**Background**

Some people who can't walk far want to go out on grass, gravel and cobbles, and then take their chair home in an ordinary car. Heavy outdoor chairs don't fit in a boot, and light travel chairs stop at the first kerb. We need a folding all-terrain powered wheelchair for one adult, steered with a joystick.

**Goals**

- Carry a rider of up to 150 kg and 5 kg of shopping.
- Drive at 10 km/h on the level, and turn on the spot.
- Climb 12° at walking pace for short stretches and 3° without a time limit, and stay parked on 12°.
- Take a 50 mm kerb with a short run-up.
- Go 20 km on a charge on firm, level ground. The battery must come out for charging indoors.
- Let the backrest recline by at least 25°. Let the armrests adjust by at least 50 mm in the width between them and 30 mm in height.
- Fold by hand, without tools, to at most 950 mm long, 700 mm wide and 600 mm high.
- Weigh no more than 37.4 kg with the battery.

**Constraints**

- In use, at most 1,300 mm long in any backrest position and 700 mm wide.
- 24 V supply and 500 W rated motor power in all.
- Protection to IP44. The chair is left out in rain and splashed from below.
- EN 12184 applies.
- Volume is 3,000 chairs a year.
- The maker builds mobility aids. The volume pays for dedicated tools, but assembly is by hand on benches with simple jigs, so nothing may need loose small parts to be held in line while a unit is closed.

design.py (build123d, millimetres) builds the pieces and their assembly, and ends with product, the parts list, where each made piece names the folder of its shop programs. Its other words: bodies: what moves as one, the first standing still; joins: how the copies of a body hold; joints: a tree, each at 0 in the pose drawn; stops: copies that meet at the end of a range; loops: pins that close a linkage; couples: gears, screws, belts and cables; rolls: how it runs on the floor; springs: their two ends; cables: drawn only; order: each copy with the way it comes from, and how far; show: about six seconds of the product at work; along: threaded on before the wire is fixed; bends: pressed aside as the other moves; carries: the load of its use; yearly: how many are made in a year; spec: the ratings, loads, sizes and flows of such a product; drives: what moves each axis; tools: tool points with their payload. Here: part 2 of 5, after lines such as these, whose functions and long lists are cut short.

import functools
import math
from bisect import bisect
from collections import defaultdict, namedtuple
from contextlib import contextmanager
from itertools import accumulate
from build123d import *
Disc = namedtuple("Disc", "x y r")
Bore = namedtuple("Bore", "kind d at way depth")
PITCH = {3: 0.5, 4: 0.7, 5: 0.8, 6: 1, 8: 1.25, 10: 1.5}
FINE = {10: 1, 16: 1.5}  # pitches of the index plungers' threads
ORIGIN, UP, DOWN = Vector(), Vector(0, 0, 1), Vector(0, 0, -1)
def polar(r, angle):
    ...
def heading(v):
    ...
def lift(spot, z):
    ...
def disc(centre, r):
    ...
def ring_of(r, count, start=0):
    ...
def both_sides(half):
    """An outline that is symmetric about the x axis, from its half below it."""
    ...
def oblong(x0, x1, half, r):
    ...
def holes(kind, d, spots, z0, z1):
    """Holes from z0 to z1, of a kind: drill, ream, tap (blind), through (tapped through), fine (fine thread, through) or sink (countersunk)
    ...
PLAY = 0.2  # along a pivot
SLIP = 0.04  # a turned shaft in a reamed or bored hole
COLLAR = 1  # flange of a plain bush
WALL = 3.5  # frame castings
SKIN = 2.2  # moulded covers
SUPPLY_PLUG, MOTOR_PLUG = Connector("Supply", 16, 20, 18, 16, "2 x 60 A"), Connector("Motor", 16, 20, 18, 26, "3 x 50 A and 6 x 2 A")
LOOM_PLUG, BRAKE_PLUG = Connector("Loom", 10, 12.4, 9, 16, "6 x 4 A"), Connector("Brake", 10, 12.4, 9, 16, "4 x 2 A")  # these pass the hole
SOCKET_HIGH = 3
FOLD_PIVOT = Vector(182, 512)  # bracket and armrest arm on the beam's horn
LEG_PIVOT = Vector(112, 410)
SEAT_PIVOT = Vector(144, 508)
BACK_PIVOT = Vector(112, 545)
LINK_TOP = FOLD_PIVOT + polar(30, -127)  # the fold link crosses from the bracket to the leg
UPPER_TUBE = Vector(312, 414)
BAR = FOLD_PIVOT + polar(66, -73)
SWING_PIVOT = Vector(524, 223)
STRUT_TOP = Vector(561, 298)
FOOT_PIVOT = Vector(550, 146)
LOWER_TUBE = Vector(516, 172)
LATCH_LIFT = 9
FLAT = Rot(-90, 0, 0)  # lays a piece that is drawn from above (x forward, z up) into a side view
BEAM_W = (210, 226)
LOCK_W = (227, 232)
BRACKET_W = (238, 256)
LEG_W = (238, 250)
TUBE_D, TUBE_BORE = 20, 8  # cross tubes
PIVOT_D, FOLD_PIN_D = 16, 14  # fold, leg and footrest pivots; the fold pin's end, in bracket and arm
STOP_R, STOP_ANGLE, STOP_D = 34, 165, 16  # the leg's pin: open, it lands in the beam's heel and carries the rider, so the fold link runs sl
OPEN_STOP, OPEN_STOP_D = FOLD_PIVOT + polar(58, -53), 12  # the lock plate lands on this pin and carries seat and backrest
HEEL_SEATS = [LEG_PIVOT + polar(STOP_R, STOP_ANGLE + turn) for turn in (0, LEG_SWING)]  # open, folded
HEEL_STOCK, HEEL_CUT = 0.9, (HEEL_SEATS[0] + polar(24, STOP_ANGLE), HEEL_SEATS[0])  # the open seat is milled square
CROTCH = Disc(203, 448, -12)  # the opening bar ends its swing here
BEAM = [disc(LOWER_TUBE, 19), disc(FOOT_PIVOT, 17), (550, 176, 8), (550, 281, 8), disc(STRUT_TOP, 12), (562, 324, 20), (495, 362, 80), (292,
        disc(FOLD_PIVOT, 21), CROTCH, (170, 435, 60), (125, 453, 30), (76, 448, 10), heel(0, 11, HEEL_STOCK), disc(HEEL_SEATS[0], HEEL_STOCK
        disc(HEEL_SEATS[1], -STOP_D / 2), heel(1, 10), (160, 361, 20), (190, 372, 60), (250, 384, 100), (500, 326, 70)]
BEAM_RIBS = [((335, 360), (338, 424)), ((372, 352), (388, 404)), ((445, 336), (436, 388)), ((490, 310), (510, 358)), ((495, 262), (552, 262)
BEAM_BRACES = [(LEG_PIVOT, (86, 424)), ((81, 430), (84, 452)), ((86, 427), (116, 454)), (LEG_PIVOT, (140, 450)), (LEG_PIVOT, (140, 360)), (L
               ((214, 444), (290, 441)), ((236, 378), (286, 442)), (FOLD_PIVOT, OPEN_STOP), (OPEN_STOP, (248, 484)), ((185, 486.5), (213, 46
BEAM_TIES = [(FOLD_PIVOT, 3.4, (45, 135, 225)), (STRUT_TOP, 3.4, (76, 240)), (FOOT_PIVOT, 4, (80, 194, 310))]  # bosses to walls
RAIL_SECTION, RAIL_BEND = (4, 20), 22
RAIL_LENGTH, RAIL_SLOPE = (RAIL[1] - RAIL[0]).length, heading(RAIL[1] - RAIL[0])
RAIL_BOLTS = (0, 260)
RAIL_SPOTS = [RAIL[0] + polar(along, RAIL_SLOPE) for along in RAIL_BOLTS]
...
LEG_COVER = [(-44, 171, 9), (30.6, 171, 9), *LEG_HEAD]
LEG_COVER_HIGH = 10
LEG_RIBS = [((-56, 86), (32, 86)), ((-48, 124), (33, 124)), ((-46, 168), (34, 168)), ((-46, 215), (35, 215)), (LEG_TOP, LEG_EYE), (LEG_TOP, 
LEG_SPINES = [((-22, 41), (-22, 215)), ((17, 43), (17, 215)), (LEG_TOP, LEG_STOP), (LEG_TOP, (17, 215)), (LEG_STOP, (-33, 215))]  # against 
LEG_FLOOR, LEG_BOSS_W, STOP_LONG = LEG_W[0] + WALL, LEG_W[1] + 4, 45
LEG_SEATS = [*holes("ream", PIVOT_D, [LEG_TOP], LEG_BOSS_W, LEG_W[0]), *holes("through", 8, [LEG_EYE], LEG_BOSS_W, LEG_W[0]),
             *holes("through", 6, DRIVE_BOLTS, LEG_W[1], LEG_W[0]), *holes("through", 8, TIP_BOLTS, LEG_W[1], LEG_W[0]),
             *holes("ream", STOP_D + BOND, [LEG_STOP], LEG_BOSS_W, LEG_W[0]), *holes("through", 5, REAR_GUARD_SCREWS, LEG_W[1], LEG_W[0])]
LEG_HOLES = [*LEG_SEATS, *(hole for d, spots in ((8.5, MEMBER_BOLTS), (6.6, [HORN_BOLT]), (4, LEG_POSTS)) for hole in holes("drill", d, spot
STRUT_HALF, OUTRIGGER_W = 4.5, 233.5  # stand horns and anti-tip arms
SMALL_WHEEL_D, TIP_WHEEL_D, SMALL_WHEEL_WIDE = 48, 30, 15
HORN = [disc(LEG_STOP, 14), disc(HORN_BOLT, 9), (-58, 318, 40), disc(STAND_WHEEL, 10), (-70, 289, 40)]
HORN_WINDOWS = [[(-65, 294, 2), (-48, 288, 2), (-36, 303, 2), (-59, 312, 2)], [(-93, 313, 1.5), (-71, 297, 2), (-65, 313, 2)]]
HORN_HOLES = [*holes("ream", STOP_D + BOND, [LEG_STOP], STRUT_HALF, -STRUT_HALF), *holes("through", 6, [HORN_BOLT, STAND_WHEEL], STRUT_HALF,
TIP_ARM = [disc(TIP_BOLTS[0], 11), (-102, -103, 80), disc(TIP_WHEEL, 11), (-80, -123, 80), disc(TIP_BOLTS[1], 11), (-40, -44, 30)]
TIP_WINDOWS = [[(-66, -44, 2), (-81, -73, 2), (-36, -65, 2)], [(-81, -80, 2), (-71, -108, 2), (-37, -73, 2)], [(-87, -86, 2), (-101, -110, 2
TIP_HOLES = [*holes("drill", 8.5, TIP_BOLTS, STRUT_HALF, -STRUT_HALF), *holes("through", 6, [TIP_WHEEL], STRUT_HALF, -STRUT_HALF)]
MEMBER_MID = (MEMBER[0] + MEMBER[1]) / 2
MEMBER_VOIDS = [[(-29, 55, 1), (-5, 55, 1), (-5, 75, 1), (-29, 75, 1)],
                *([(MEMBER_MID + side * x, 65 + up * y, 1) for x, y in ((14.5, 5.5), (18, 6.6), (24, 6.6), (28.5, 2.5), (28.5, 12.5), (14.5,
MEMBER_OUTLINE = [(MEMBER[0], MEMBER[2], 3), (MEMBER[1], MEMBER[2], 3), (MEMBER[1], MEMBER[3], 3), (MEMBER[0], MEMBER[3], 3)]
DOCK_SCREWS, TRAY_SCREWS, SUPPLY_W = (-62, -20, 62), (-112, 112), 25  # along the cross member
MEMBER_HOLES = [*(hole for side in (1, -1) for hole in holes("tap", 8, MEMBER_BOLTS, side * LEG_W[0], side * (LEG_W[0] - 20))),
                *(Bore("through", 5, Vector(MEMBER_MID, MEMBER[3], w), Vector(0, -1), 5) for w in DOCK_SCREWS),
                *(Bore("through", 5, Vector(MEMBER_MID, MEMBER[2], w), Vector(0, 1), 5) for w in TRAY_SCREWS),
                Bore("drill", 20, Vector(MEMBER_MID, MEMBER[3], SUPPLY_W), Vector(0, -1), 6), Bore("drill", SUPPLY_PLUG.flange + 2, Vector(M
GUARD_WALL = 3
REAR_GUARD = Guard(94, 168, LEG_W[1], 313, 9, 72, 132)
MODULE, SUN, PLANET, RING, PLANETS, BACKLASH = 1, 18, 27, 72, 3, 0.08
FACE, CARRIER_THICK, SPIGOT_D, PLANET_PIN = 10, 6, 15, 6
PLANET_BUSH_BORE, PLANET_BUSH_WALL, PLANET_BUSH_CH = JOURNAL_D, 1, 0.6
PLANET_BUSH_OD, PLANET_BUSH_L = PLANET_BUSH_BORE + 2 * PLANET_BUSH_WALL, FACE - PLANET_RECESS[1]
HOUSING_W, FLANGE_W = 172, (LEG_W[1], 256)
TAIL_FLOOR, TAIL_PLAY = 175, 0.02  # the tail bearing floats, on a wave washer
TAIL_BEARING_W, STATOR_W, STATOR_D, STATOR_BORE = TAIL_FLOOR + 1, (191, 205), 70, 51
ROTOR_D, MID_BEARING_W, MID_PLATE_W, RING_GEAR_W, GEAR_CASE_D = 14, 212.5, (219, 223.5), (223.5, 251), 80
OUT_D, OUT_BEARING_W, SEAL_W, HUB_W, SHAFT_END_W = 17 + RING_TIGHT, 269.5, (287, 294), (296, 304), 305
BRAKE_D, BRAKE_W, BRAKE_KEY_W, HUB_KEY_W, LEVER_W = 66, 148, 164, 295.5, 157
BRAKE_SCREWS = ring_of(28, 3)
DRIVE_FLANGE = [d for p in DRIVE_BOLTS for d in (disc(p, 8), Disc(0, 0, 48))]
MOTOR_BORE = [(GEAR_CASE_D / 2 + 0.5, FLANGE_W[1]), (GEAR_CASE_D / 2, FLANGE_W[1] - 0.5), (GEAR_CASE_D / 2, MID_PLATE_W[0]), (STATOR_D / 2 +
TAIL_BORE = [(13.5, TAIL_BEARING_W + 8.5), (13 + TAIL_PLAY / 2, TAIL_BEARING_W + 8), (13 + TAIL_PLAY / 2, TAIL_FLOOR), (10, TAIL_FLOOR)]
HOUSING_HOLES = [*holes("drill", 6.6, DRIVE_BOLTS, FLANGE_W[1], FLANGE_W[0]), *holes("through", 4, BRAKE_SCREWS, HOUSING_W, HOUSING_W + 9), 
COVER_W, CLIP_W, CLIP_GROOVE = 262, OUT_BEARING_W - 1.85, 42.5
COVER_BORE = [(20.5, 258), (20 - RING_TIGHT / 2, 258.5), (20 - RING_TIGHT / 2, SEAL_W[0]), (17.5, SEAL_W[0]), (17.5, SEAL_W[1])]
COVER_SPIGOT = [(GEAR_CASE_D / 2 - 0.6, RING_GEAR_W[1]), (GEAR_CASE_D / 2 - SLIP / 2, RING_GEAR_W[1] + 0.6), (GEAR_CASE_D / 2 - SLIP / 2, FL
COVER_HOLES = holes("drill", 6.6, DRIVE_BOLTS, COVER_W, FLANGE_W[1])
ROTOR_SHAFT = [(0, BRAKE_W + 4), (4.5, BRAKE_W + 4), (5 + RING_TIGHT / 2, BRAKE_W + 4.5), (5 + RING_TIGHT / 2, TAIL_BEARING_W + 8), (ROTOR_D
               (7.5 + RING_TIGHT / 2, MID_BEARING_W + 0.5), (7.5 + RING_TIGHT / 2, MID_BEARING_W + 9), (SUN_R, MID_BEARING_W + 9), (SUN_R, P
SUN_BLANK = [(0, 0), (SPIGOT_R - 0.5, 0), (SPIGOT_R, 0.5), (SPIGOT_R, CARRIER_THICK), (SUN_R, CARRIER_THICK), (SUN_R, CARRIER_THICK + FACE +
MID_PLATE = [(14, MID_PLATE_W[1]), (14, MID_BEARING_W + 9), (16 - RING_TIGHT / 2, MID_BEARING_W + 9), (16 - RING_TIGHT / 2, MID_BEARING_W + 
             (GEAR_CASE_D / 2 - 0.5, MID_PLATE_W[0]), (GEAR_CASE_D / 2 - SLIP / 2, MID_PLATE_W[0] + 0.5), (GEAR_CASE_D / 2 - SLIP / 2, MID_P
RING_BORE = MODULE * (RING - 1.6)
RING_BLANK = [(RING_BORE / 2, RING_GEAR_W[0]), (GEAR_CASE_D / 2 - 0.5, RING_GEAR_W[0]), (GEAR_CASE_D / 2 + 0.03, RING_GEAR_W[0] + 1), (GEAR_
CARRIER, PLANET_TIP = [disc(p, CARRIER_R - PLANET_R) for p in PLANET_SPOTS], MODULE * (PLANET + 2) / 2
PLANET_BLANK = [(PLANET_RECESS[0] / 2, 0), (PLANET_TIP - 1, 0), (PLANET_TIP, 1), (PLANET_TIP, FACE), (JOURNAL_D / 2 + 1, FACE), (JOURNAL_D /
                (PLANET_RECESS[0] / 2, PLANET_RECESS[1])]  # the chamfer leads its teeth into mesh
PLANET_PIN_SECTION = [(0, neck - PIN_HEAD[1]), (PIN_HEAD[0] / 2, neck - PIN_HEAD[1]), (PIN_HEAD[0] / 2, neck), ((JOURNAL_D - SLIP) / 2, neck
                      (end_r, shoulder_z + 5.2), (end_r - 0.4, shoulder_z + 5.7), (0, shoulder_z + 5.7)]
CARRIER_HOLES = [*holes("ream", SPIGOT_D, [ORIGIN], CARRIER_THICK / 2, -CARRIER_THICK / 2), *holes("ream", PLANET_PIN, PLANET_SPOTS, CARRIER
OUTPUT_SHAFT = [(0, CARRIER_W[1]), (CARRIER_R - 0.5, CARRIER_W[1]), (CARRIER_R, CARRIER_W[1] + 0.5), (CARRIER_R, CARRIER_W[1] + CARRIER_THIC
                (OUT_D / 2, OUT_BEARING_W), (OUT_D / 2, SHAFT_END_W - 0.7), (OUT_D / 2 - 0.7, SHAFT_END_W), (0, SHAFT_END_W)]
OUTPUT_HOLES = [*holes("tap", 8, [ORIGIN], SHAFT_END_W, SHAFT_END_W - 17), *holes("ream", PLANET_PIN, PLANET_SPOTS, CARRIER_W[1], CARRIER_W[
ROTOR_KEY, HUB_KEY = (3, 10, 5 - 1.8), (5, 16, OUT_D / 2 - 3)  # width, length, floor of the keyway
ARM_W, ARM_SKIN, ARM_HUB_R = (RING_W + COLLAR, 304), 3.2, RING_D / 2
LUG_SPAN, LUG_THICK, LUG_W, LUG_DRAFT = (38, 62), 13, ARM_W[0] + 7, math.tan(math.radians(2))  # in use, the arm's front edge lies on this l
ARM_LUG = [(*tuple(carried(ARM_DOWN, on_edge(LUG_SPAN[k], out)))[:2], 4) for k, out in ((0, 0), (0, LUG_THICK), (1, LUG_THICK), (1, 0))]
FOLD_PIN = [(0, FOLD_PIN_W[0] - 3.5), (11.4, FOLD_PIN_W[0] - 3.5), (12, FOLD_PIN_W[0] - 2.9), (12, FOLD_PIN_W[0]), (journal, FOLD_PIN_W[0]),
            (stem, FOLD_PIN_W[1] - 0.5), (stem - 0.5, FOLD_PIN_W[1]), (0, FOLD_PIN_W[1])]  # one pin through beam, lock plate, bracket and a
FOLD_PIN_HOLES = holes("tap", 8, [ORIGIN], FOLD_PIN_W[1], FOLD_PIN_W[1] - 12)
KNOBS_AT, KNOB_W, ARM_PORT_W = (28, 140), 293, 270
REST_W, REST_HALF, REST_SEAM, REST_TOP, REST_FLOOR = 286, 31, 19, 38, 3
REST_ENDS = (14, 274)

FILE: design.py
PAD, PAD_THICK = both_sides([(28, -22, 20), (268, -22, 4)]), 4
REST_LIP = 4.4  # a raised bead between the pad and the pod
REST_RIBS, REST_RIB_HIGH = [((102, y), (205, y)) for y in (-23, 23)], 30  # they stand up into the top, over the front of the head
REST_SCREWS = [Vector(x, 0) for x in (60, 170, 232)]  # with the straps and the screws of the pods
STRAP_SCREWS, STRAP_THICK = [Vector(258, y) for y in (-13, 13)], 4
POD_SCREWS = [Vector(285, -15), Vector(285, 15), Vector(337, 0)]
STRAP = both_sides([(249, -21, 6), (293, -21, 6), (308, -8, 10), (345, -7, 6)])
LEAD_PORT, KNOB_SPOTS = 10.5, [Vector(x, side * (KNOB_W - REST_W)) for x in KNOBS_AT for side in (1, -1)]
REST_HOLES = [*holes("through", 4, STRAP_SCREWS, 0, 9), *holes("through", 5, KNOB_SPOTS, 0, 10), Bore("drill", 13, Vector(REST_ENDS[1] + 1, 0, LEAD_PORT), Vector(-1, 0), 5)]
POD_START = REST_ENDS[1] + 0.5
STICK_POD = both_sides([(POD_START, -REST_HALF, 0), (410, -REST_HALF, 14)])
LAMP_POD = both_sides([(POD_START, -REST_HALF, 0), (354, -REST_HALF, 24)])
STICK_AT, STICK_D, STICK_PIVOT, STICK_TOP = Vector(315, 0), 28, 36, 104
STICK_SCREWS = [STICK_AT + Vector(0, y) for y in (-18, 18)]
DISPLAY = oblong(349, 369, 20, 3)
KEYS = [Vector(x, y) for x in (382, 394) for y in (-14, 0, 14)]
KEY_BOARD, KEY_BOARD_Z, BOARD_THICK = oblong(343, 404, 27.5, 7), 26.4, 1.6
KEY_BOARD_SCREWS = [Vector(x, y) for x in (348, 373) for y in (-23.5, 23.5)]
NOSE_SCREWS, NOSE_SEAT = KEY_BOARD_SCREWS[2:], 20  # the front pair comes up through the pod's bottom and holds its nose shut
POD_GASKET, POD_GAP = 2.5, 2  # the posts squeeze it by a fifth
POWER_KEY, SWITCH_HIGH = KEYS[3], 5  # tact switches 6 x 6 x 5, with 0.25 of travel
KEY_PLUGS = {"loom": (351, 2), "joystick": (351, -12), "speaker": (383, -3), "lamp": (396, 0)}
SPEAKER_AT, FLAP_AT, SOCKET_AT, LAMP_D, LAMP_Z = Vector(378, 0), Vector(313, 0), Vector(322, -18), 10, 12
FLAP_WINDOW = oblong(-11, 11, 11, 3)

# ---- Battery, dock and controller, on the cross member
BATTERY_MID, BATTERY_SEAT, BATTERY_HALF, BATTERY_SKIN = -30, 8, 46, 2.5
BATTERY_TOP, BATTERY_SIDE = 146, 86
BATTERY = oblong(0, BATTERY_TOP, BATTERY_SIDE, 10)
BATTERY_GRIP = both_sides([(BATTERY_TOP + x, y, r) for x, y, r in ((16, 0, 200), (15, -36, 6), (-14, -38, 6), (-14, -56, 6), (31, -51, 14), (33, 0, 200))])
CELL_D, CELL_LONG, CELLS, CELL_START = 18.3, 65, (7, 8), 21.5  # 18650 cells, seven in series
PLUG_Z, PLUG_D = MEMBER_MID - BATTERY_MID, 16
CATCH_Z, CATCH_HIGH, CATCH_END, CATCH_SEAT = -16, 33, BATTERY_SIDE + 1, BATTERY_SIDE + 6.5
PLUG_HOLES = [Bore("drill", PLUG_D, Vector(-1, SUPPLY_W, PLUG_Z), Vector(1, 0), 5)]
CATCH_HOLES = [Bore("drill", 5.3, Vector(CATCH_HIGH - BATTERY_SEAT, CATCH_END, CATCH_Z), Vector(0, -1), 5.2)]
DOCK_HIGH, DOCK_SKIN, DOCK_PLAY = 45, 3, 1.2  # the battery lifts clear of it under the open seat
DOCK_SIDE = BATTERY_SIDE + DOCK_PLAY + DOCK_SKIN
DOCK = oblong(-DOCK_SIDE, DOCK_SIDE, BATTERY_HALF + DOCK_PLAY + DOCK_SKIN, 10)
DOCK_DRAINS = [Vector(x, BATTERY_HALF - 2) for x in (-67, -22, 22, 67)]  # at the low edge of each bay
DOCK_HOLES = [Bore("fine", 10, Vector(CATCH_SEAT, CATCH_Z, CATCH_HIGH), Vector(-1, 0), 6)]
TRAY_MID, TRAY_HALF, TRAY_HIGH, TRAY_SKIN = 13, (97, 50), (32, 38), 2.6  # x across the chair, y rearward, z down from the cross member
TRAY, TRAY_FLANGE, DRIVE_BOARD = ([(x, y + TRAY_MID, r) for x, y, r in oblong(-TRAY_HALF[0] - more, TRAY_HALF[0] + more, TRAY_HALF[1] + more - less, corner)] for more, less, corner in ((0, 0, 8), (9, 0, 12), (-9, -3, 3)))
LID_SCREWS = [*(Vector(x, TRAY_MID + side * (TRAY_HALF[1] + 4.2)) for x in (-88, -30, 30, 88) for side in (1, -1)), *(Vector(side * (TRAY_HALF[0] + 4.2), 28) for side in (1, -1))]
GASKET, LID_STOP = 1.5, 1.2  # collars on the lid squeeze the gasket by a fifth
DRIVE_BOARD_Z, TAIL_HOLE = 9, 16  # the supply socket's tails come through the board
BOARD_SCREWS = [Vector(x, TRAY_MID + y) for x in (-83, 0, 83) for y in (-39, 39)]
CHANNEL_X, PHASE_PITCH, PHASE_Y = 56, 15, -25.4  # one bridge a motor
HALL_HEADER, BRAKE_HEADER, LOOM_HEADER, SUPPLY_STUD = Vector(13, 26), Vector(-4, 26), Vector(69, 52), 15.5  # the first two from the middle of a bridge
PORT_Z, PORT_WALL = 21, (TRAY_HALF[0] - 0.05, TRAY_MID + TRAY_HALF[1] - 0.05)
PORTS = {side: [(MOTOR_PLUG, Vector(side * PORT_WALL[0], 43, PORT_Z), Vector(side, 0)), (BRAKE_PLUG, Vector(side * PORT_WALL[0], -18, PORT_Z), Vector(side, 0)),
                (LOOM_PLUG, Vector(side * 60, PORT_WALL[1], PORT_Z), Vector(0, 1))] for side in (1, -1)}
TRAY_EARS = [Vector(w, 0) for w in TRAY_SCREWS]
TRAY_HOLES = [*holes("through", 3, LID_SCREWS, TRAY_HIGH[1], TRAY_HIGH[0]), *holes("tap", 3, BOARD_SCREWS, DRIVE_BOARD_Z, DRIVE_BOARD_Z - 5.4), *holes("drill", 5.5, TRAY_EARS, TRAY_HIGH[1], 0),
              *holes("drill", SUPPLY_PLUG.hole, [ORIGIN], 0, 3), *(Bore("drill", size.hole, at + way, -way, 5) for ports in PORTS.values() for size, at, way in ports)]


# ---------------------------------------------------------------- Sketches and features


def tangents(discs):
    lines = []
    for (a, p), (b, q) in zip(discs, discs[1:] + discs[:1]):
        way = heading(b - a) + math.degrees(math.asin((p - q) / (b - a).length))
        lines.append((a + polar(p, way - 90), b + polar(q, way - 90), way))
    return lines


def outline(points, z=0, grow=0):
    """Lines and tangent arcs through the corners and round the Discs, moved outward by grow."""
    lines, discs = tangents([(lift(p, z), p.r if isinstance(p, Disc) else 0) for p in points]), []
    for p, (a, b, come), (c, d, go) in zip(points, lines[-1:] + lines[:-1], lines):
        centre, r = lift(p, z), p[2] if len(p) > 2 else 0
        half = math.radians((go - come + 180) % 360 - 180) / 2
        inward = polar(1 / max(math.cos(half), 1e-6), come + 90 + math.degrees(half))
        if not isinstance(p, Disc):
            r = math.copysign(min(r, 0.49 * min((b - a).length, (d - c).length) / abs(math.tan(half))), half) if r else 0
            centre += inward * r
        new = math.copysign(max((r + grow) * math.copysign(1, r), 0.5), r) if r else 0
        discs.append((centre + inward * (new - r - grow), new))
    lines, edges = tangents(discs), []
    for (_, r), (_, a, way), (b, end, _) in zip(discs, lines[-1:] + lines[:-1], lines):
        edges += [Edge.make_tangent_arc(a, polar(1, way), b), Edge.make_line(b, end)] if r else [Edge.make_line(b, end)]
    return Wire(edges)


def sketch(points, z=0, grow=0):
    return Face(outline(points, z, grow))


def ribbon(path, thick):
    """The outline of a strip that runs through corners (x, y, radius)."""
    ways = [heading(lift(b, 0) - lift(a, 0)) for a, b in zip(path, path[1:])]
    right, left = [], []
    for p, come, go in zip(path, ways[:1] + ways, ways + ways[-1:]):
        half = ((go - come + 180) % 360 - 180) / 2
        out, more = polar(thick / 2 / math.cos(math.radians(half)), come + half - 90), math.copysign(thick / 2, half)
        right.append((p[0] + out.X, p[1] + out.Y, p[2] and p[2] + more))
        left.append((p[0] - out.X, p[1] - out.Y, p[2] and p[2] - more))
    return right + left[::-1]


def plate(points, z0, z1, grow=0):
    return Solid.extrude(sketch(points, z0, grow), UP * (z1 - z0))


def slab(points, z0, z1, draft=2, grow=0, edge=0, square=None):
    """An outline drawn from z0 to z1, narrowing by draft. Its far edges are rounded by edge, but for those at x = square."""
    solid = Solid.make_loft([outline(points, z0, grow), outline(points, z1, grow - abs(z1 - z0) * math.tan(math.radians(draft)))], True)
    if not edge:
        return solid
    far = solid.faces().sort_by(Axis.Z)[-1 if z1 > z0 else 0]
    return solid.fillet(edge, [e for e in far.edges() if square is None or abs(e.center().X - square) > 6]).solid()


def twin(points, half, draft=2):
    """An outline drawn both ways from a parting at z = 0."""
    return slab(points, 0, half, draft).fuse(slab(points, 0, -half, draft))


def turned(profile):
    """A solid of revolution about z, from its half section (radius, z, corner radius)."""
    return Solid.revolve(Plane.XZ * sketch(profile), 360, Axis.Z)


def rod(d, z0, z1, at=ORIGIN):
    return Solid.make_cylinder(d / 2, abs(z1 - z0), Plane(lift(at, min(z0, z1))))


def sleeve(bore, d, z0, z1, edge=0.3):
    return turned([(bore / 2, z0), (d / 2 - edge, z0), (d / 2, z0 + edge), (d / 2, z1 - edge), (d / 2 - edge, z1), (bore / 2, z1)])


def boss(at, d, tip, root, draft=2.5):
    """A round boss, d across at its tip; with a negative draft, a core pin from its mouth."""
    return Solid.make_cone(d / 2, d / 2 + abs(root - tip) * math.tan(math.radians(draft)), abs(root - tip), Plane(lift(at, tip), z_dir=UP * (root - tip)))


def rib(a, b, thick, tip, root, draft=2):
    return slab([disc(a, thick / 2), disc(b, thick / 2)], tip, root, -draft)


def block(x0, x1, y0, y1, z0, z1):
    return Solid.make_box(x1 - x0, y1 - y0, z1 - z0, Plane((x0, y0, z0)))


def pitch_of(hole):
    return FINE[hole.d] if hole.kind == "fine" else PITCH[hole.d] if hole.kind in ("tap", "through") else 0


def full_depth(hole):
    """How far a tap or reamer goes: through a wall, it runs out beyond it."""
    return round(hole.depth + (2.2 * pitch_of(hole) if hole.kind in ("through", "fine") else hole.kind == "ream"), 2)


def pilot(hole):
    """The drill for a hole, and how deep it goes."""
    if hole.kind == "ream":
        return round(hole.d - (0.2 if hole.d <= 13 else 0.5), 1), full_depth(hole)
    return round(hole.d - pitch_of(hole) + 0.01, 1), full_depth(hole) + pitch_of(hole) * (3 if hole.kind == "tap" else 1.6)


def mouth(hole):
    """Diameter of a hole's countersink or lead-in."""
    return 11.4 if hole.kind == "sink" else hole.d + 0.8 if hole.kind == "ream" and hole.d > 7 else hole.d


def bored(hole):
    (d, deep), full, r, lead = pilot(hole), full_depth(hole), hole.d / 2, (mouth(hole) - hole.d) / 2
    profile = [(0, -0.01), (r + lead, -0.01), *[(r, lead)] * bool(lead), (r, full)]
    profile += [(d / 2, full)] * (d < hole.d) + [(d / 2, deep)] * (deep > full) + [(0, deep + 0.3 * d)]
    return Plane(hole.at, z_dir=hole.way) * turned(profile)


def cut(*solids):
    add(solids, mode=Mode.SUBTRACT)


def drill(bores):
    for hole in bores:
        cut(bored(hole))


def core(bores, floor=3):
    """Tapered pins that lead the drills of a casting."""
    cut(*(boss(h.at, pilot(h)[0] - 0.7, h.at.Z, h.at.Z + h.way.Z * min(h.depth - floor, 4 * (pilot(h)[0] - 0.7)), -2.5) for h in bores))


def drilled(blank, bores):
    with BuildPart() as piece:
        add(blank)
        drill(bores)
    return piece.part


def mirrored(right):
    with BuildPart() as left:
        add(right.mirror(Plane.XY))
    return left.part


def flat_piece(points, thick, *windows):
    with BuildPart() as piece:
        extrude(sketch(points, -thick / 2), thick, UP)
        if windows:
            cut(*windows)
    return piece.part


def turned_piece(profile, *cuts):
    with BuildPart() as piece:
        revolve(Plane.XZ * sketch(profile), Axis.Z)
        if cuts:
            cut(*cuts)
    return piece.part


def tube_piece(bore, d, z0, z1):
    return turned_piece([(bore / 2, z0), (d / 2, z0), (d / 2, z1), (bore / 2, z1)])


def hexagon(across, z0, z1):
    return plate([tuple(p)[:2] for p in ring_of(across / math.sqrt(3), 6)], z0, z1)


def section(x, y0, y1, z0, z1, n, mid, slope, side):
    """The outline across X at x: y0 to y1 wide at height mid, z0 to z1 high. n: 2 an ellipse, 3 full, 6 nearly square; (above, below) if they differ. Both halves lean in from mid by slope, the draft."""
    y, half, edges = (y0 + y1) / 2, (y1 - y0) / 2, []
    for high, power in zip((z1 - mid, z0 - mid), n if isinstance(n, tuple) else (n, n)):
        if abs(high) < 1e-6:
            edges.append(Edge.make_line((x, y1, mid), (x, y0, mid)))
            continue
        lean = min(slope * abs(high), 0.6 * half)
        turns = [k * math.pi / 400 for k in range(401)]
        rise = [abs(math.sin(t)) ** (2 / power) if 0 < k < 400 else 0 for k, t in enumerate(turns)]
        fine = [Vector(x, y + (half - lean * r) * math.copysign(abs(math.cos(t)) ** (2 / power), math.cos(t)), mid + high * r) for t, r in zip(turns, rise)]
        run = [0, *accumulate((b - a).length for a, b in zip(fine, fine[1:]))]
        spots = [(bisect(run, s := run[-1] * k / 12) - 1, s) for k in range(1, 12)]
        points = [fine[0], *(fine[i] + (fine[i + 1] - fine[i]) * ((s - run[i]) / (run[i + 1] - run[i])) for i, s in spots), fine[-1]]
        ways = [Vector(0, -lean, way * high).normalized() * (run[-1] / 12) for way in (1, -1)]
        edges.append(Edge.make_spline(points, ways, parameters=list(range(13)), scale=False))
    return Wire([edges[side < 0], Edge.make_line((x, y0, mid), (x, y1, mid))] if side else edges)


def rounded(s, depth, how):
    """Rows that close the end s over depth: a "dome", a barrel about "y" or "z" (which narrows at its tip, for draft), or "flat" with an edge of that radius."""
    x, y0, y1, z0, z1, n, mid = s
    y, out = (y0 + y1) / 2, []
    for f in (0.12, 0.2, 0.3, 0.4, 0.5, 0.6, 0.7, 0.8, 0.87, 0.93, 0.97, 0.99, 1):
        fy, fz = {"dome": (f, f), "y": (1, f), "z": (f, 1 - (1 - f) ** 4 * 1.3), "flat": (1, 1)}[how]
        edge = abs(depth) * (1 - f) * (how == "flat")
        out.append((x + depth * (1 - math.sqrt(1 - f * f)), y + (y0 - y) * fy + edge, y + (y1 - y) * fy - edge, mid + (z0 - mid) * fz + edge, mid + (z1 - mid) * fz - edge, n, mid))
    return out


def even(rows):
    """Rows at even steps, on curves that pass through the given ones and never overshoot them: a loft through uneven sections bulges."""
    flat = [(*r[:5], *(r[5] if isinstance(r[5], tuple) else (r[5], r[5])), r[6]) for r in rows]
    steps = [math.hypot(b[0] - a[0], max(abs(v - u) for u, v in zip(a[1:5], b[1:5]))) for a, b in zip(flat, flat[1:])]
    rates = [[(v - u) / h for u, v in zip(a, b)] for a, b, h in zip(flat, flat[1:], steps)]
    slopes = [rates[0], *([2 * p * q / (p + q) if p * q > 0 else 0 for p, q in zip(a, b)] for a, b in zip(rates, rates[1:])), rates[-1]]
    out, count = [], min(max(round(sum(steps) / 15), 20), 40)
    for i in range(count):
        s, k = i * sum(steps) / (count - 1), 0
        while k < len(steps) - 1 and s > steps[k]:
            s, k = s - steps[k], k + 1
        t, h = s / steps[k], steps[k]
        r = [(1 + 2 * t) * (1 - t) ** 2 * a + t * (1 - t) ** 2 * h * p + t * t * (3 - 2 * t) * b + t * t * (t - 1) * h * q for a, b, p, q in zip(flat[k], flat[k + 1], slopes[k], slopes[k + 1])]
        out.append((*r[:5], (r[5], r[6]), r[7]))
    return out


def laid(rows, wall, start, end, past):
    rows = [(*r[:5], r[5] if len(r) > 5 else 2.5, r[6] if len(r) > 6 else (r[3] + r[4]) / 2) for r in rows]
    if wall:
        slope = lambda k, i: (rows[min(k + 1, len(rows) - 1)][i] - rows[max(k - 1, 0)][i]) / (rows[min(k + 1, len(rows) - 1)][0] - rows[max(k - 1, 0)][0])
        rows = [(r[0], *(r[i] + wall * math.hypot(1, slope(k, i)) * (1 if i % 2 else -1) for i in range(1, 5)), *r[5:]) for k, r in enumerate(rows)]
    for way, how in ((1, start), (-1, end)):
        first, rest = (rows[0], rows[1:]) if way > 0 else (rows[-1], rows[-2::-1])
        first = (first[0] + way * (wall if how else -past * bool(wall)), *first[1:])
        rows = ((rounded(first, way * max(how[0] - wall, 1), how[1]) if how else [first]) + rest)[::way]
    return even(rows)


def body(rows, wall=0.0, start=None, end=None, side=0, past=1.0, draft=1.5, at=Plane.XY):
    """A smooth solid along X through rows (x, y0, y1, z0, z1, n, mid); n and mid may be left off; mid = z0 (a flat bottom) is for solid bodies with square or dome ends only.
    start, end: (depth, "dome", "y", "z" or "flat") closes that end inside the first or last x, round or with an edge radius, and the next row lies further in than depth; None cuts it square and leaves it open.
    With wall: the room inside, which runs past an open end. side: 1 or -1 gives only what lies above or below mid; a room then reaches 1 past it, so that a half shell is the one less the other. at: where X, Y and Z lie."""
    rows = [(*r[:6], r[6] - side * bool(wall)) for r in laid(rows, wall, start, end, past)]
    near = [(rows[max(k - 1, 0)], rows[min(k + 1, len(rows) - 1)]) for k in range(len(rows))]
    steep = [min(math.hypot(1, max(abs(b[1] - a[1]), abs(b[2] - a[2])) / (b[0] - a[0])), 4) for a, b in near]
    return Solid.make_loft([at * section(*r, math.tan(math.radians(draft)) * s, side) for r, s in zip(rows, steep)])


# ---------------------------------------------------------------- Standard parts

BUTTON = {3: (5.7, 1.65, 2), 4: (7.6, 2.2, 2.5), 5: (9.5, 2.75, 3), 6: (10.5, 3.3, 4), 8: (14, 4.4, 5), 10: (17.5, 5.5, 6)}  # ISO 7380: head, height, key
CAP = {4: (7, 4, 3), 5: (8.5, 5, 4), 6: (10, 6, 5)}  # ISO 4762
TAPPING = {2.2: (4.2, 1.8), 2.9: (5.5, 2.4), 3.5: (6.6, 2.9)}
SHOULDER = {8: (6, 13, 3.5, 4), 12: (8, 18, 3.5, 5), 16: (10, 24, 3.5, 6)}  # thread, head, height, key
BEARINGS = {626: (6, 10.2, 19, 6), 6000: (10, 15.1, 26, 8), 6002: (15, 20.4, 32, 9), 3203: (17, 24.4, 40, 17.5)}  # bore, inner ring, outside, width
BUSHES = {"8x10x5.5": (8, 10, 5.5, 15), "8x10x7.5": (8, 10, 7.5, 15), "12x14x5.5": (12, 14, 5.5, 20), "12x14x9": (12, 14, 9, 20), "14x16x11": (14, 16, 11, 22), "16x18x9": (16, 18, 9, 24),
          "20x23x14": (20, 23, 14, 30)}  # bore, outside, length, flange
WASHERS = {4: (4.3, 12, 1), 6: (6.4, 18, 1.6), 8: (8.4, 24, 2), 10: (10.5, 20, 2)}  # ISO 7093; M10: ISO 7089


def shank(m, length):
    return [(0, -length), (0.4 * m, -length), (m / 2, 0.1 * m - length), (m / 2, 0)]


def make_button_screw(m, length):
    head, high, key = BUTTON[m]
    return turned_piece([*shank(m, length), (head / 2, 0), (head / 2, 0.2 * high), (0.38 * head, 0.72 * high), (0.62 * key, high), (0, high)], hexagon(key, 0.3 * high, high))


def make_cap_screw(m, length):
    head, high, key = CAP[m]
    return turned_piece([*shank(m, length), (head / 2, 0), (head / 2, high - 0.4), (head / 2 - 0.4, high), (0, high)], hexagon(key, 0.45 * high, high))


def make_countersunk_screw(length):
    return turned_piece([*shank(5, length)[:3], (2.5, -3.1), (5.6, 0), (0, 0)], hexagon(3, -2, 0))


def make_tapping_screw(d, length):
    head, high = TAPPING[d]
    recess = [block(-a, a, -b, b, 0.4 * high, high) for a, b in ((0.27 * head, 0.4), (0.4, 0.27 * head))]
    return turned_piece([(0, -length), (0.1 * d, -length), (d / 2, 0.8 * d - length), (d / 2, 0), (head / 2, 0), (head / 2, 0.58 * high), (0.34 * head, high), (0, high)], *recess)


def make_shoulder_screw(d, length, thread):
    m, head, high, key = SHOULDER[d]
    under, r = length + PLAY, (d - SLIP) / 2
    top = under + high
    return turned_piece([*shank(m, thread), (r - 0.3, 0), (r, 0.3), (r, under), (head / 2, under), (head / 2, top - 0.8), (head / 2 - 0.8, top), (0, top)], hexagon(key, top - 4, top))


def make_nut(m, across, high, insert=0):
    with BuildPart() as nut:
        add(hexagon(across, 0, high))
        if insert:
            add(boss(ORIGIN, 0.8 * across, high + insert, high, 20))
        cut(rod(m, 0, high + insert))
    return nut.part


def make_washer(m):
    bore, d, thick = WASHERS[m]
    return tube_piece(bore, d, 0, thick)


def make_dowel(d, length):
    r, lead = d / 2, 0.1 * d
    return turned_piece([(0, 0), (r - lead, 0), (r, lead), (r, length - lead), (r - lead, length), (0, length)])


def make_bush(size):
    bore, d, length, flange = BUSHES[size]
    end = COLLAR - length
    return turned_piece([(bore / 2, end), (d / 2 - 0.3, end), (d / 2, end + 0.8), (d / 2, 0), (flange / 2, 0), (flange / 2, COLLAR), (bore / 2, COLLAR)])


def make_inner_ring(size, proud=0):
    bore, ring, _, wide = BEARINGS[size]
    return tube_piece(bore, ring, 0, wide + proud)


def make_outer_ring(size):
    _, ring, d, wide = BEARINGS[size]
    with BuildPart() as outer:
        add(sleeve(ring + 0.1, d, 0, wide))
    return outer.part


def key_shape(wide, length, x0, x1, z):
    """A round-ended key or its keyway, along z about a height, standing from x0 to x1."""
    ends = [Disc(0, z + side * (length - wide) / 2, wide / 2) for side in (-1, 1)]
    return Plane.YZ * plate(ends, x0, x1)


def make_key(wide, length):
    with BuildPart() as key:
        add(key_shape(wide, length, 0, wide, 0))
    return key.part


def barbed(r, grip, long):
    """The shank of a push-in part, up to its flange at z = 0: a barb catches behind a wall so thick."""
    return [(0, -long), (r - 0.3, -long), (r - 0.3, max(-grip - 2.5, 0.3 - long)), (r + 0.35, -grip - 0.3), (r + 0.35, -grip), (r, -grip), (r, 0)]


def make_grommet(bore, hole, long=4.4):
    """Drawn as fitted, with its lip pressed flat and its slit shut."""
    r = hole / 2
    return turned_piece([(bore / 2, -long), (r - 0.4, -long), (r, 0.8 - long), (r, 0), (r + 1.5, 0), (r + 1.5, 1.5, 0.7), (bore / 2 + 1.6, 2), (bore / 2 + 1.3, 5), (bore / 2, 5)])


def make_socket(size):
    mouth_r = size.plug / 2 - 1.5
    return turned_piece([*barbed(size.hole / 2, 3.05, 7.5), (size.flange / 2, 0), (size.flange / 2, SOCKET_HIGH - 1), (size.plug / 2, SOCKET_HIGH), (mouth_r, SOCKET_HIGH), (mouth_r, -4), (0, -4)])


def make_plug(size):
    r, end = size.plug / 2, SOCKET_HIGH + size.long
    return turned_piece([(0, -3.5), (r - 2, -3.5), (r - 1.5, -2.5), (r - 1.5, SOCKET_HIGH), (r, SOCKET_HIGH), (r, end - 5), (r - 1.5, end), (0, end)])


Plunger = namedtuple("Plunger", "name m thread pin travel across knob")  # mini index plungers
CATCH_PLUNGER, RECLINE_PLUNGER = Plunger("Plunger", 10, 12, 5, 5, 13, 10), Plunger("Recline plunger", 16, LOCK_THICK, INDEX_D, 6, 19, 11)


def make_plunger_body(size):
    with BuildPart() as plunger:
        add(sleeve(size.pin + 0.06, size.m, -size.thread, 0.6, 0.6))
        add(hexagon(size.across, 0, 4))
        cut(rod(size.pin + 0.06, 0, 4))
    return plunger.part


def make_plunger_pin(size):
    tip, r, knob, top = -size.thread - size.travel, size.pin / 2, size.knob, 1.6 * size.knob
    return turned_piece([(0, tip), (r - 0.4, tip), (r, tip + 0.4), (r, 4.3), (knob - 3, 4.3), (knob - 3, top - 8, 3), (knob, top - 5, 1.5), (knob - 0.5, top, 3), (0, top)])


# ---------------------------------------------------------------- Front frame


def beam_casting():
    inner, outer = BEAM_W
    with BuildPart() as beam:
        add(slab(BEAM, outer, inner))
        bosses = [boss(p, d, outer, inner) for p, d in ((FOLD_PIVOT, 26), (SWING_PIVOT, 25), (FOOT_PIVOT, 20), (STRUT_TOP, 20), (LEG_PIVOT, 28), (OPEN_STOP, 24), (HEEL_SEATS[0], 29), (CROTCH, 40))]
        bosses += [boss(p, 12, outer - 3, inner) for p in RAIL_SPOTS] + [boss(p, 22, TUBE_PAD, inner) for p in (UPPER_TUBE, LOWER_TUBE)]
        ribs = [rib(a, b, thick, outer - 1, inner) for lines, thick in ((BEAM_RIBS, 2.6), (BEAM_BRACES, 3.6)) for a, b in lines]
        ribs += [rib(p, p + polar(24, angle), thick, outer - 1, inner) for p, thick, angles in BEAM_TIES for angle in angles]
        cut(slab(BEAM, outer, BEAM_FLOOR, 2.5, -WALL).cut(*bosses, *ribs))
        add(boss(LEG_PIVOT, 26.6, BEAM_TOWER, outer - 0.5))
        add([boss(p, 13, BEAM_TOWER, inner + 1) for p in BEAM_POST_SPOTS])
        cut(*(boss(p, 9.8, inner, BEAM_TOWER - 3, -2.5) for p in BEAM_POST_SPOTS))
        core(BEAM_SEATS)
    return beam.part


@functools.cache
def make_beam_right():
    seat = plate([disc(p, STOP_D / 2) for p in HEEL_CUT], BEAM_W[0] - 1, BEAM_W[1] + 1)
    return drilled(beam_casting().cut(seat), BEAM_HOLES)


def make_beam_left():
    return mirrored(make_beam_right())


def post(at, tip, root, d=3.5, deep=11):
    """A moulded boss for a thread-forming screw, and its cored hole."""
    way = math.copysign(1, root - tip)
    return boss(at, 2.1 * d, tip, root, 0.7), boss(at, 0.8 * d, tip, tip + way * deep, -0.5)


def beam_cover_posts():
    return [post(p, BEAM_TOWER - BEAM_W[1], 27, deep=14) for p in BEAM_POSTS]


@functools.cache
def make_beam_cover_right():
    posts = beam_cover_posts()
    with BuildPart() as cover:
        add(body(BEAM_COVER, side=1, **BEAM_COVER_ENDS))
        cut(body(BEAM_COVER, SKIN, side=1, **BEAM_COVER_ENDS))
        add([solid for solid, _ in posts])
        cut(*(hole for _, hole in posts))
    return cover.part


def make_beam_cover_left():
    return mirrored(make_beam_cover_right())


def make_upper_tube():
    return drilled(tube_piece(TUBE_BORE, TUBE_D, -BEAM_W[0], BEAM_W[0]), TUBE_HOLES)


def make_lower_tube():
    return drilled(tube_piece(TUBE_BORE, TUBE_D, -BEAM_W[0], BEAM_W[0]), LOWER_TUBE_HOLES)


def make_heel_plate():
    return flat_piece(HEEL_PLATE, HEEL_THICK, plate(HEEL_GRIP, -2, 2), *(rod(5.5, -2, 2, (0, y)) for y in HEEL_SCREWS))


def seat_link_casting():
    with BuildPart() as link:
        add(twin(SEAT_LINK_OUTLINE, SEAT_LINK_HALF))
        cut(*(slab(cell, side * SEAT_LINK_HALF, side * 1.8, 4) for cell in SEAT_LINK_CELLS for side in (1, -1)))
        cut(*(boss(h.at, pilot(h)[0] - 0.7, side * SEAT_LINK_HALF, 0, -2.5) for h in SEAT_LINK_HOLES for side in (1, -1)))
    return link.part


def make_seat_link():
    return drilled(seat_link_casting(), SEAT_LINK_HOLES)


RAIL_HALF, RAIL_END = BEAM_W[0] - RAIL_SECTION[0] / 2, -10

RAIL_PATH = [(RAIL_END, -RAIL_HALF, 0), (RAIL_LENGTH - 2.5, -RAIL_HALF, RAIL_BEND), (RAIL_LENGTH - 2.5, RAIL_HALF, RAIL_BEND), (RAIL_END, RAIL_HALF, 0)]
RAIL_HOLES = [Bore("drill", 6.6, Vector(x, side * BEAM_W[0]), Vector(0, -side), 5) for x in RAIL_BOLTS for side in (1, -1)]


def make_basket_rail():
    return drilled(flat_piece(ribbon(RAIL_PATH, RAIL_SECTION[0]), RAIL_SECTION[1]), RAIL_HOLES)


def make_basket():
    side, front = RAIL_HALF - RAIL_SECTION[0] / 2, RAIL_PATH[1][0] - RAIL_SECTION[0] / 2
    plan = both_sides([(0, -side, 0), (front, -side, RAIL_BEND - RAIL_SECTION[0] / 2)])
    mouth = [(x, y + 5 * (r == 0), r) for x, y, r in BASKET]
    with BuildPart() as basket:
        add(plate(BASKET, -side, side) & FLAT * plate(plan, -200, 20))
        cut(plate(mouth, -side, side, -BASKET_MESH) & FLAT * plate(plan, -200, 20, -BASKET_MESH))
        cut(rod(13, -side, side, (RAIL_BOLTS[1], 0)) - rod(14, 3 - side, side - 3, (RAIL_BOLTS[1], 0)))  # round the rail's screws
    return basket.part


def footrest_pads():
    """Two slides flatten its sides for the bushes, and core the holes."""
    pad = turned([(0, FOOT_LUG - 7), (8.1, FOOT_LUG - 7), (8.5, FOOT_LUG), (12.4, FOOT_LUG), (16, FOOT_LUG + 60), (0, FOOT_LUG + 60)])
    return [(Plane(ORIGIN, z_dir=-hole.way) * pad, -hole.way) for hole in FOOT_HOLES]


def footrest_casting():
    under = FOOT_TOP - FOOT_SKIN
    with BuildPart() as footrest:
        add(slab(FOOTREST, FOOT_RIM, FOOT_TOP, edge=4))
        lugs = [rib((-13, side * 204), (13, side * 204), 9, FOOT_RIM - 1, FOOT_TOP, 1.2) for side in (1, -1)]
        ribs = [rib(a, b, 1.8, FOOT_RIM + 16, FOOT_TOP) for a, b in FOOT_RIBS] + [rib(a, b, 2.8, FOOT_RIM + 0.5, FOOT_TOP, 1.2) for a, b in FOOT_GIRDERS]
        cut(slab(FOOTREST, FOOT_RIM, under, 2.2, -FOOT_SKIN).cut(*lugs, *ribs))
        cut(*(pad for pad, _ in footrest_pads()))
        add([slab(tread, FOOT_TOP, FOOT_TOP + 1, 30) for tread in FOOT_TREADS])
    return footrest.part


def make_footrest():
    return drilled(footrest_casting(), FOOT_HOLES)


# ---------------------------------------------------------------- Fold and latch


def bracket_casting():
    inner, outer = BRACKET_W
    under = outer - BRACKET_SKIN
    with BuildPart() as bracket:
        add(slab(BRACKET_OUTLINE, inner, outer, edge=4))
        add(boss(FOLD_PIVOT, RING_D, RING_W, under))
        add(slab(ARM_LUG, under, LUG_W, grow=LUG_DRAFT * (ARM_W[0] - under), edge=1.5))
        room = slab(BRACKET_OUTLINE, inner, under, 2.5, -BRACKET_SKIN).fuse(boss(FOLD_PIVOT, RING_D - 8, RING_W - WALL, under - 1))
        ribs = [rib(a, b, 2.8, inner + 2, RING_W) for a, b in BRACKET_RIBS] + [slab(ARM_LUG, inner + 1, RING_W, -2, 1.6), rib(FOLD_PIVOT, ARM_STOP, 9, inner + 1, RING_W)]
        cut(room.cut(*ribs, boss(LINK_TOP, 14, inner, RING_W), boss(ARM_STOP, 15.6, ARM_STOP_W, RING_W, 1.5)), slab(ARM_LUG, inner, LUG_W - 4, 2.2, -2.8))
        add([boss(FOLD_PIVOT, 21, LOCK_W[1], RING_W - 1, 1), boss(SEAT_PIVOT, 17, LOCK_W[1], outer - 1), boss(BACK_PIVOT, 17, LOCK_W[1], outer - 1)])
        core([h._replace(depth=under - h.at.Z) if h.way.Z > 0 else h for h in BRACKET_SEATS], 0)
        core([*holes("ream", FOLD_PIN_D, [FOLD_PIVOT], RING_W, 249), *holes("ream", FOLD_PIN_D, [FOLD_PIVOT], LOCK_W[1], 247)], 0)
    return bracket.part


@functools.cache
def make_bracket_right():
    return drilled(bracket_casting(), BRACKET_HOLES)


def make_bracket_left():
    return mirrored(make_bracket_right())


def make_bumper():
    r = BUMPER_D / 2
    return turned_piece([(0, -4), (r - 0.5, -4), (r, -3), (r, 0), (5, 0), (5, 5, 3), (0, 5)])


def make_fold_pin():
    return drilled(turned(FOLD_PIN), FOLD_PIN_HOLES)


def lock_plate_blank():
    return flat_piece(LOCK_PLATE, LOCK_THICK, plate(LOCK_WINDOW, -5, 5), *(rod(d, -5, 5, at) for at, d in LOCK_CUTS))


def make_lock_plate_right():
    return drilled(lock_plate_blank(), LOCK_HOLES)


def make_lock_plate_left():
    return mirrored(make_lock_plate_right())


def make_tie_rod():
    return drilled(rod(TIE_D, -LOCK_W[0], LOCK_W[0]), TIE_HOLES)


def make_opening_bar():
    return tube_piece(BAR_BORE, BAR_D, PLAY - LOCK_W[0], LOCK_W[0] - PLAY)


def make_release_paddle():
    return flat_piece(PADDLE, PADDLE_THICK)


def make_pawl():
    pin = LATCH_PIN - BAR
    slot = plate([disc(polar(pin.length, heading(pin) + turn), 2.6) for turn in (2, 0.34 - LATCH_LIFT)], -5, 5)  # the pin in it ends the lift
    return flat_piece(PAWL, PAWL_THICK, rod(BAR_D + 0.2, -5, 5), slot, rod(3, -5, 5, SPRING_HOOK))


def make_latch_spring_right():
    """One leg lies on the latch pin, the other hooks into the pawl."""
    r, wire, (near, far) = SPRING_COIL / 2, SPRING_WIRE / 2, SPRING_W
    pin = LATCH_PIN - BAR
    rest = pin + polar(2.5 + wire, heading(pin) - 76)
    legs = [(lift(polar(r, 268), near + wire), lift(SPRING_HOOK, near + wire)), (lift(SPRING_HOOK, near + SPRING_WIRE), lift(SPRING_HOOK, PAWL_W - 3)),
            (lift(polar(r, 110), far - wire), lift(rest + (rest - polar(r, 110)) * 0.3, far - wire))]
    with BuildPart() as spring:
        add(sleeve(SPRING_COIL - SPRING_WIRE - 0.2, SPRING_COIL + SPRING_WIRE + 0.2, near - 0.2, far + 0.2))
        add([Solid.make_cylinder(wire - 0.02 * k, (b - a).length, Plane(a, z_dir=b - a)) for k, (a, b) in enumerate(legs)])
    return spring.part


def make_latch_spring_left():
    return mirrored(make_latch_spring_right())


def make_fold_link():
    return drilled(flat_piece(FOLD_LINK_OUTLINE, LINK_THICK), FOLD_LINK_HOLES)


# ---------------------------------------------------------------- Rear frame


def leg_casting():
    inner, outer = LEG_W
    with BuildPart() as leg:
        add(slab(LEG, outer, inner))
        bosses = [boss(p, d, outer, inner) for p, d in ((LEG_EYE, 20), (LEG_STOP, 27), (LEG_TOP, 27), (ORIGIN, LEG_BORE + 7))]
        bosses += [boss(p, d, outer, inner) for spots, d in ((REAR_GUARD_SCREWS, 11), (DRIVE_BOLTS, 13), (TIP_BOLTS, 18.5)) for p in spots]
        ribs = [rib(a, b, thick, outer - 1, inner) for lines, thick in ((LEG_RIBS, 2.6), (LEG_SPINES, 4.4)) for a, b in lines]
        ribs.append(rib((48, -15), (48, 15), 5, outer, inner))
        collar = slab(oblong(-90, 90, 80, 5), outer - 5.5, inner, -2.5).moved(Pos(0, -30))  # a thicker floor round the drive
        cut(slab(LEG, outer, LEG_FLOOR, 2.5, -WALL).cut(*bosses, *ribs, collar))
        add([boss(p, d, LEG_BOSS_W, outer - 0.5) for p, d in ((LEG_TOP, 26.4), (LEG_STOP, 25), (LEG_EYE, 17))])
        cut(boss(ORIGIN, LEG_BORE, inner, outer, 3))
        core(LEG_SEATS)
    return leg.part


@functools.cache
def make_leg_right():
    return drilled(leg_casting(), LEG_HOLES)


def make_leg_left():
    return mirrored(make_leg_right())


@functools.cache
def make_leg_cover_right():
    posts = [post(p, LEG_FLOOR - LEG_W[1], LEG_COVER_HIGH - 1, deep=15) for p in LEG_POSTS]
    with BuildPart() as cover:
        add(slab(LEG_COVER, 0, LEG_COVER_HIGH, edge=7))
        cut(slab(LEG_COVER, 0, LEG_COVER_HIGH - SKIN, grow=-SKIN, edge=7 - SKIN))
        add([solid for solid, _ in posts])
        cut(*(hole for _, hole in posts))
    return cover.part


def make_leg_cover_left():
    return mirrored(make_leg_cover_right())


def guard_drum(guard, less=0, more=0):
    """The whole round that a mudguard is a sector of; it opens out by 2 degrees."""
    slope = math.tan(math.radians(2))
    return turned([(0, guard.w0 + less), (guard.r - less, guard.w0 + less, guard.bend - less), (guard.r - less + slope * (guard.w1 + more - guard.w0 - less), guard.w1 + more), (0, guard.w1 + more)])


def mudguard(guard, screws):
    corners = [polar(r, a) for r, a in ((guard.hub, guard.start), (200, guard.start), (250, (guard.start + guard.end) / 2), (200, guard.end), (guard.hub, guard.end))]
    with BuildPart() as piece:
        add(guard_drum(guard))
        cut(guard_drum(guard, GUARD_WALL, 1))
        add(slab([(p.X, p.Y, 6) for p in corners], guard.w0 - 0.5, guard.w1 + 1, 4), mode=Mode.INTERSECT)
        cut(*(rod(d, guard.w0, guard.w0 + GUARD_WALL, at) for at, d in screws))
    return piece.part


def make_rear_mudguard_right():
    return mudguard(REAR_GUARD, [(p, 5.5) for p in REAR_GUARD_SCREWS])


def make_rear_mudguard_left():
    return mirrored(make_rear_mudguard_right())


def truss(points, windows, bores):
    with BuildPart() as piece:
        add(twin(points, STRUT_HALF))
        cut(*(slab(window, 0, side * STRUT_HALF, -4) for window in windows for side in (1, -1)))
        cut(*(boss(h.at, pilot(h)[0] - 0.7, side * STRUT_HALF, 0, -2.5) for h in bores for side in (1, -1)))
    return piece.part


def make_stand_horn():
    return drilled(truss(HORN, HORN_WINDOWS, HORN_HOLES), HORN_HOLES)


def make_anti_tip_arm():
    return drilled(truss(TIP_ARM, TIP_WINDOWS, TIP_HOLES), TIP_HOLES)


def make_small_wheel():
    r, wide = SMALL_WHEEL_D / 2, SMALL_WHEEL_WIDE
    return turned_piece([(4.05, 0), (8, 0), (8, 3), (16, 3), (17, 1), (r, 1, 4), (r, wide - 1, 4), (17, wide - 1), (16, wide - 3), (8, wide - 3), (8, wide), (4.05, wide)])


def make_tip_wheel():
    r, wide = TIP_WHEEL_D / 2, SMALL_WHEEL_WIDE
    return turned_piece([(4.05, 0), (8, 0), (8, 1), (r, 1, 3), (r, wide - 1, 3), (8, wide - 1), (8, wide), (4.05, wide)])


def make_cross_member():
    half = LEG_W[0]
    return drilled(flat_piece(MEMBER_OUTLINE, 2 * half, *(plate(void, -half, half) for void in MEMBER_VOIDS), *(rod(SCREW_PORT, -half, half, p) for p in MEMBER_BOLTS)), MEMBER_HOLES)


# ---------------------------------------------------------------- Drives


def flank(teeth, r, thick):
    """Half the angle of an involute tooth at a radius; thick: its width on the pitch circle."""
    pitch = MODULE * teeth / 2
    base = pitch * math.cos(math.radians(20))
    involute = lambda radius: math.tan(a := math.acos(min(base / radius, 1))) - a
    return math.degrees(thick / 2 / pitch + involute(pitch) - involute(r))


def teeth_points(teeth, radii, thick):
    return [polar(r, 360 * k / teeth + side * flank(teeth, r, thick)) for k in range(teeth) for side, run in ((-1, radii), (1, radii[::-1])) for r in run]


def gear(teeth, z0, z1):
    pitch = MODULE * teeth / 2
    radii = [pitch + MODULE * k for k in (-1.25, -0.55, 0, 0.5, 1)]
    return plate([tuple(p)[:2] for p in teeth_points(teeth, radii, math.pi * MODULE / 2 - BACKLASH / 2)], z0, z1)


RING_TEETH = [tuple(p)[:2] for p in teeth_points(RING, [RING_BORE / 2 - 0.1, MODULE * RING / 2, MODULE * (RING / 2 + 1.2)], math.pi * MODULE / 2 + BACKLASH / 2)]


def bore_room(profile):
    """What a boring tool takes out, down a profile."""
    return turned([(0, profile[0][1]), *profile, (0, profile[-1][1])])


def housing_casting():
    top, under, step, floor = FLANGE_W[1], FLANGE_W[0], MID_PLATE_W[0], TAIL_FLOOR
    with BuildPart() as housing:
        add(slab(DRIVE_FLANGE, top, under))
        revolve(Plane.XZ * sketch([(0, HOUSING_W), (37.5, HOUSING_W, 2), (38.8, step - 7, 1), (43.2, step - 3.5, 1.5), (44, under), (0, under)]), Axis.Z)
        room = turned([(0, floor), (32.9, floor, 1), (33.5, STATOR_W[0] + 0.4), (33.6, STATOR_W[0] + 0.4), (34.6, step + 0.4), (38.4, step + 0.4), (39.7, top), (0, top)])
        cut(room.cut(boss(ORIGIN, 33, TAIL_BEARING_W + 8.5, floor - 1), *(rib(p, p * 1.3, 8, HOUSING_W + 9, floor - 1) for p in BRAKE_SCREWS)))
        cut(boss(ORIGIN, 25.4, TAIL_BEARING_W + 8.5, floor + 0.4, -2.5), boss(ORIGIN, 20, floor + 0.4, HOUSING_W, -3))
    return housing.part


def make_motor_housing():
    return drilled(housing_casting().cut(bore_room(MOTOR_BORE), bore_room(TAIL_BORE)), HOUSING_HOLES)


def gear_cover_casting():
    under, end = FLANGE_W[1], SEAL_W[1]
    with BuildPart() as cover:
        add(slab(DRIVE_FLANGE, under, COVER_W))
        add(boss(ORIGIN, 48, end, COVER_W))
        add(boss(ORIGIN, GEAR_CASE_D + 0.6, RING_GEAR_W[1], under))
        fins = [rib(polar(22, a), polar(46, a), 2.2, end, COVER_W - 1, 1.5) for a in range(0, 360, 30)]
        add([fin & turned([(0, COVER_W - 1), (45, COVER_W - 1), (45, COVER_W + 2), (23, end - 4), (0, end - 4)]) for fin in fins])
        cut(turned([(0, RING_GEAR_W[1]), (36.5, RING_GEAR_W[1]), (36, 258), (19.7, 258), (18.6, SEAL_W[0] - 0.4), (17.2, SEAL_W[0] - 0.4), (16.8, end), (0, end)]))
    return cover.part


def make_gear_cover():
    spigot = turned([*COVER_SPIGOT, (GEAR_CASE_D / 2 + 2, RING_GEAR_W[1])])
    return drilled(gear_cover_casting().cut(bore_room(COVER_BORE), rod(CLIP_GROOVE, CLIP_W, OUT_BEARING_W), spigot), COVER_HOLES)


def make_stator_stack():
    with BuildPart() as stack:
        add(sleeve(STATOR_BORE, STATOR_D, *STATOR_W))
        with Locations((0, 0, sum(STATOR_W) / 2)), PolarLocations(STATOR_BORE / 2, 12):
            Box(3, 1.6, 20, mode=Mode.SUBTRACT)
    return stack.part


def make_stator_windings():
    with BuildPart() as windings:
        for z0, z1, z in ((STATOR_W[0] - 5, STATOR_W[0], STATOR_W[0] - 5), (STATOR_W[1], STATOR_W[1] + 5, STATOR_W[1] + 5)):
            add(sleeve(STATOR_BORE + 2.6, STATOR_D - 5, z0, z1, 1.2))
            with Locations((0, 0, z)), PolarLocations(29.5, 12):
                Box(8, 1.4, 7.5, mode=Mode.SUBTRACT)
    return windings.part


def make_hall_board():
    with BuildPart() as board:
        add(sleeve(STATOR_BORE + 1, STATOR_D - 7, STATOR_W[0] - 6.4, STATOR_W[0] - 5) & block(-40, -5, -40, 40, 0, 300))
        with Locations((0, 0, STATOR_W[0] - 3.2)), PolarLocations(STATOR_BORE / 2 + 0.7, 3, 156, 72):
            Box(1, 2.8, 6)
    return board.part


def make_rotor():
    r, (z0, z1) = STATOR_BORE / 2 - 0.6, (STATOR_W[0] - 2, STATOR_W[1] + 2)
    with BuildPart() as rotor:
        revolve(Plane.XZ * sketch([(ROTOR_D / 2, z0), (10, z0), (10, z0 + 6), (19, z0 + 6), (19, z0), (r, z0), (r, z1), (19, z1), (19, z1 - 6), (10, z1 - 6), (10, MID_BEARING_W), (ROTOR_D / 2, MID_BEARING_W)]), Axis.Z)
        with Locations((0, 0, (z0 + z1) / 2)), PolarLocations(r, 10):
            Box(5, 0.8, 20, mode=Mode.SUBTRACT)
    return rotor.part


def keyway(size, z):
    wide, length, floor = size
    return key_shape(wide, length, floor, floor + wide, z)


def toothed(teeth, z0, z1):
    """What a hob takes out of a blank."""
    return rod(MODULE * (teeth + 4), z0, z1).cut(gear(teeth, z0, z1))


def make_rotor_shaft():
    return turned_piece(ROTOR_SHAFT, keyway(ROTOR_KEY, BRAKE_KEY_W), toothed(SUN, MID_BEARING_W + 9, ROTOR_SHAFT[-1][1]))


def make_sun_gear():
    return turned_piece(SUN_BLANK, toothed(SUN, CARRIER_THICK, SUN_BLANK[-1][1]))


def make_planet_gear():
    return turned_piece(PLANET_BLANK, toothed(PLANET, 0, FACE))


def make_planet_pin():
    return turned_piece(PLANET_PIN_SECTION)


def make_wave_washer():
    waves = [(-17, -0.06, 0), (-8.5, 1.27, 20), (0, -0.06, 20), (8.5, 1.27, 20), (17, -0.06, 0)]
    with BuildPart() as washer:
        add(Plane.XZ * plate(ribbon(waves, 0.25), -15, 15) & sleeve(21, 25.7, -1, 3))
    return washer.part


def make_ring_gear():
    return turned_piece(RING_BLANK, plate(RING_TEETH, *RING_GEAR_W))


def make_mid_plate():
    return turned_piece(MID_PLATE)


def make_planet_carrier():
    return drilled(flat_piece(CARRIER, CARRIER_THICK), CARRIER_HOLES)


def make_planet_bush():
    lead = PLANET_BUSH_CH * math.tan(math.radians(20))
    with BuildPart() as bush:
        Cylinder(PLANET_BUSH_OD / 2, PLANET_BUSH_L, align=(Align.CENTER, Align.CENTER, Align.MIN))
        chamfer(bush.edges().filter_by(GeomType.CIRCLE), PLANET_BUSH_CH, lead, reference=bush.faces().filter_by(GeomType.CYLINDER)[0])
        Cylinder(PLANET_BUSH_BORE / 2, 3 * PLANET_BUSH_L, mode=Mode.SUBTRACT)
        chamfer(bush.edges().filter_by(GeomType.CIRCLE).filter_by(lambda e: abs(e.radius - PLANET_BUSH_BORE / 2) < 0.01), 0.2 * PLANET_BUSH_WALL)
        with Locations((0, -PLANET_BUSH_OD / 2, 0)):
            Box(0.1 + 0.008 * PLANET_BUSH_OD, PLANET_BUSH_OD, 3 * PLANET_BUSH_L, mode=Mode.SUBTRACT)  # the joint
    return bush.part


def make_output_shaft():
    return drilled(turned_piece(OUTPUT_SHAFT, keyway(HUB_KEY, HUB_KEY_W)), OUTPUT_HOLES)
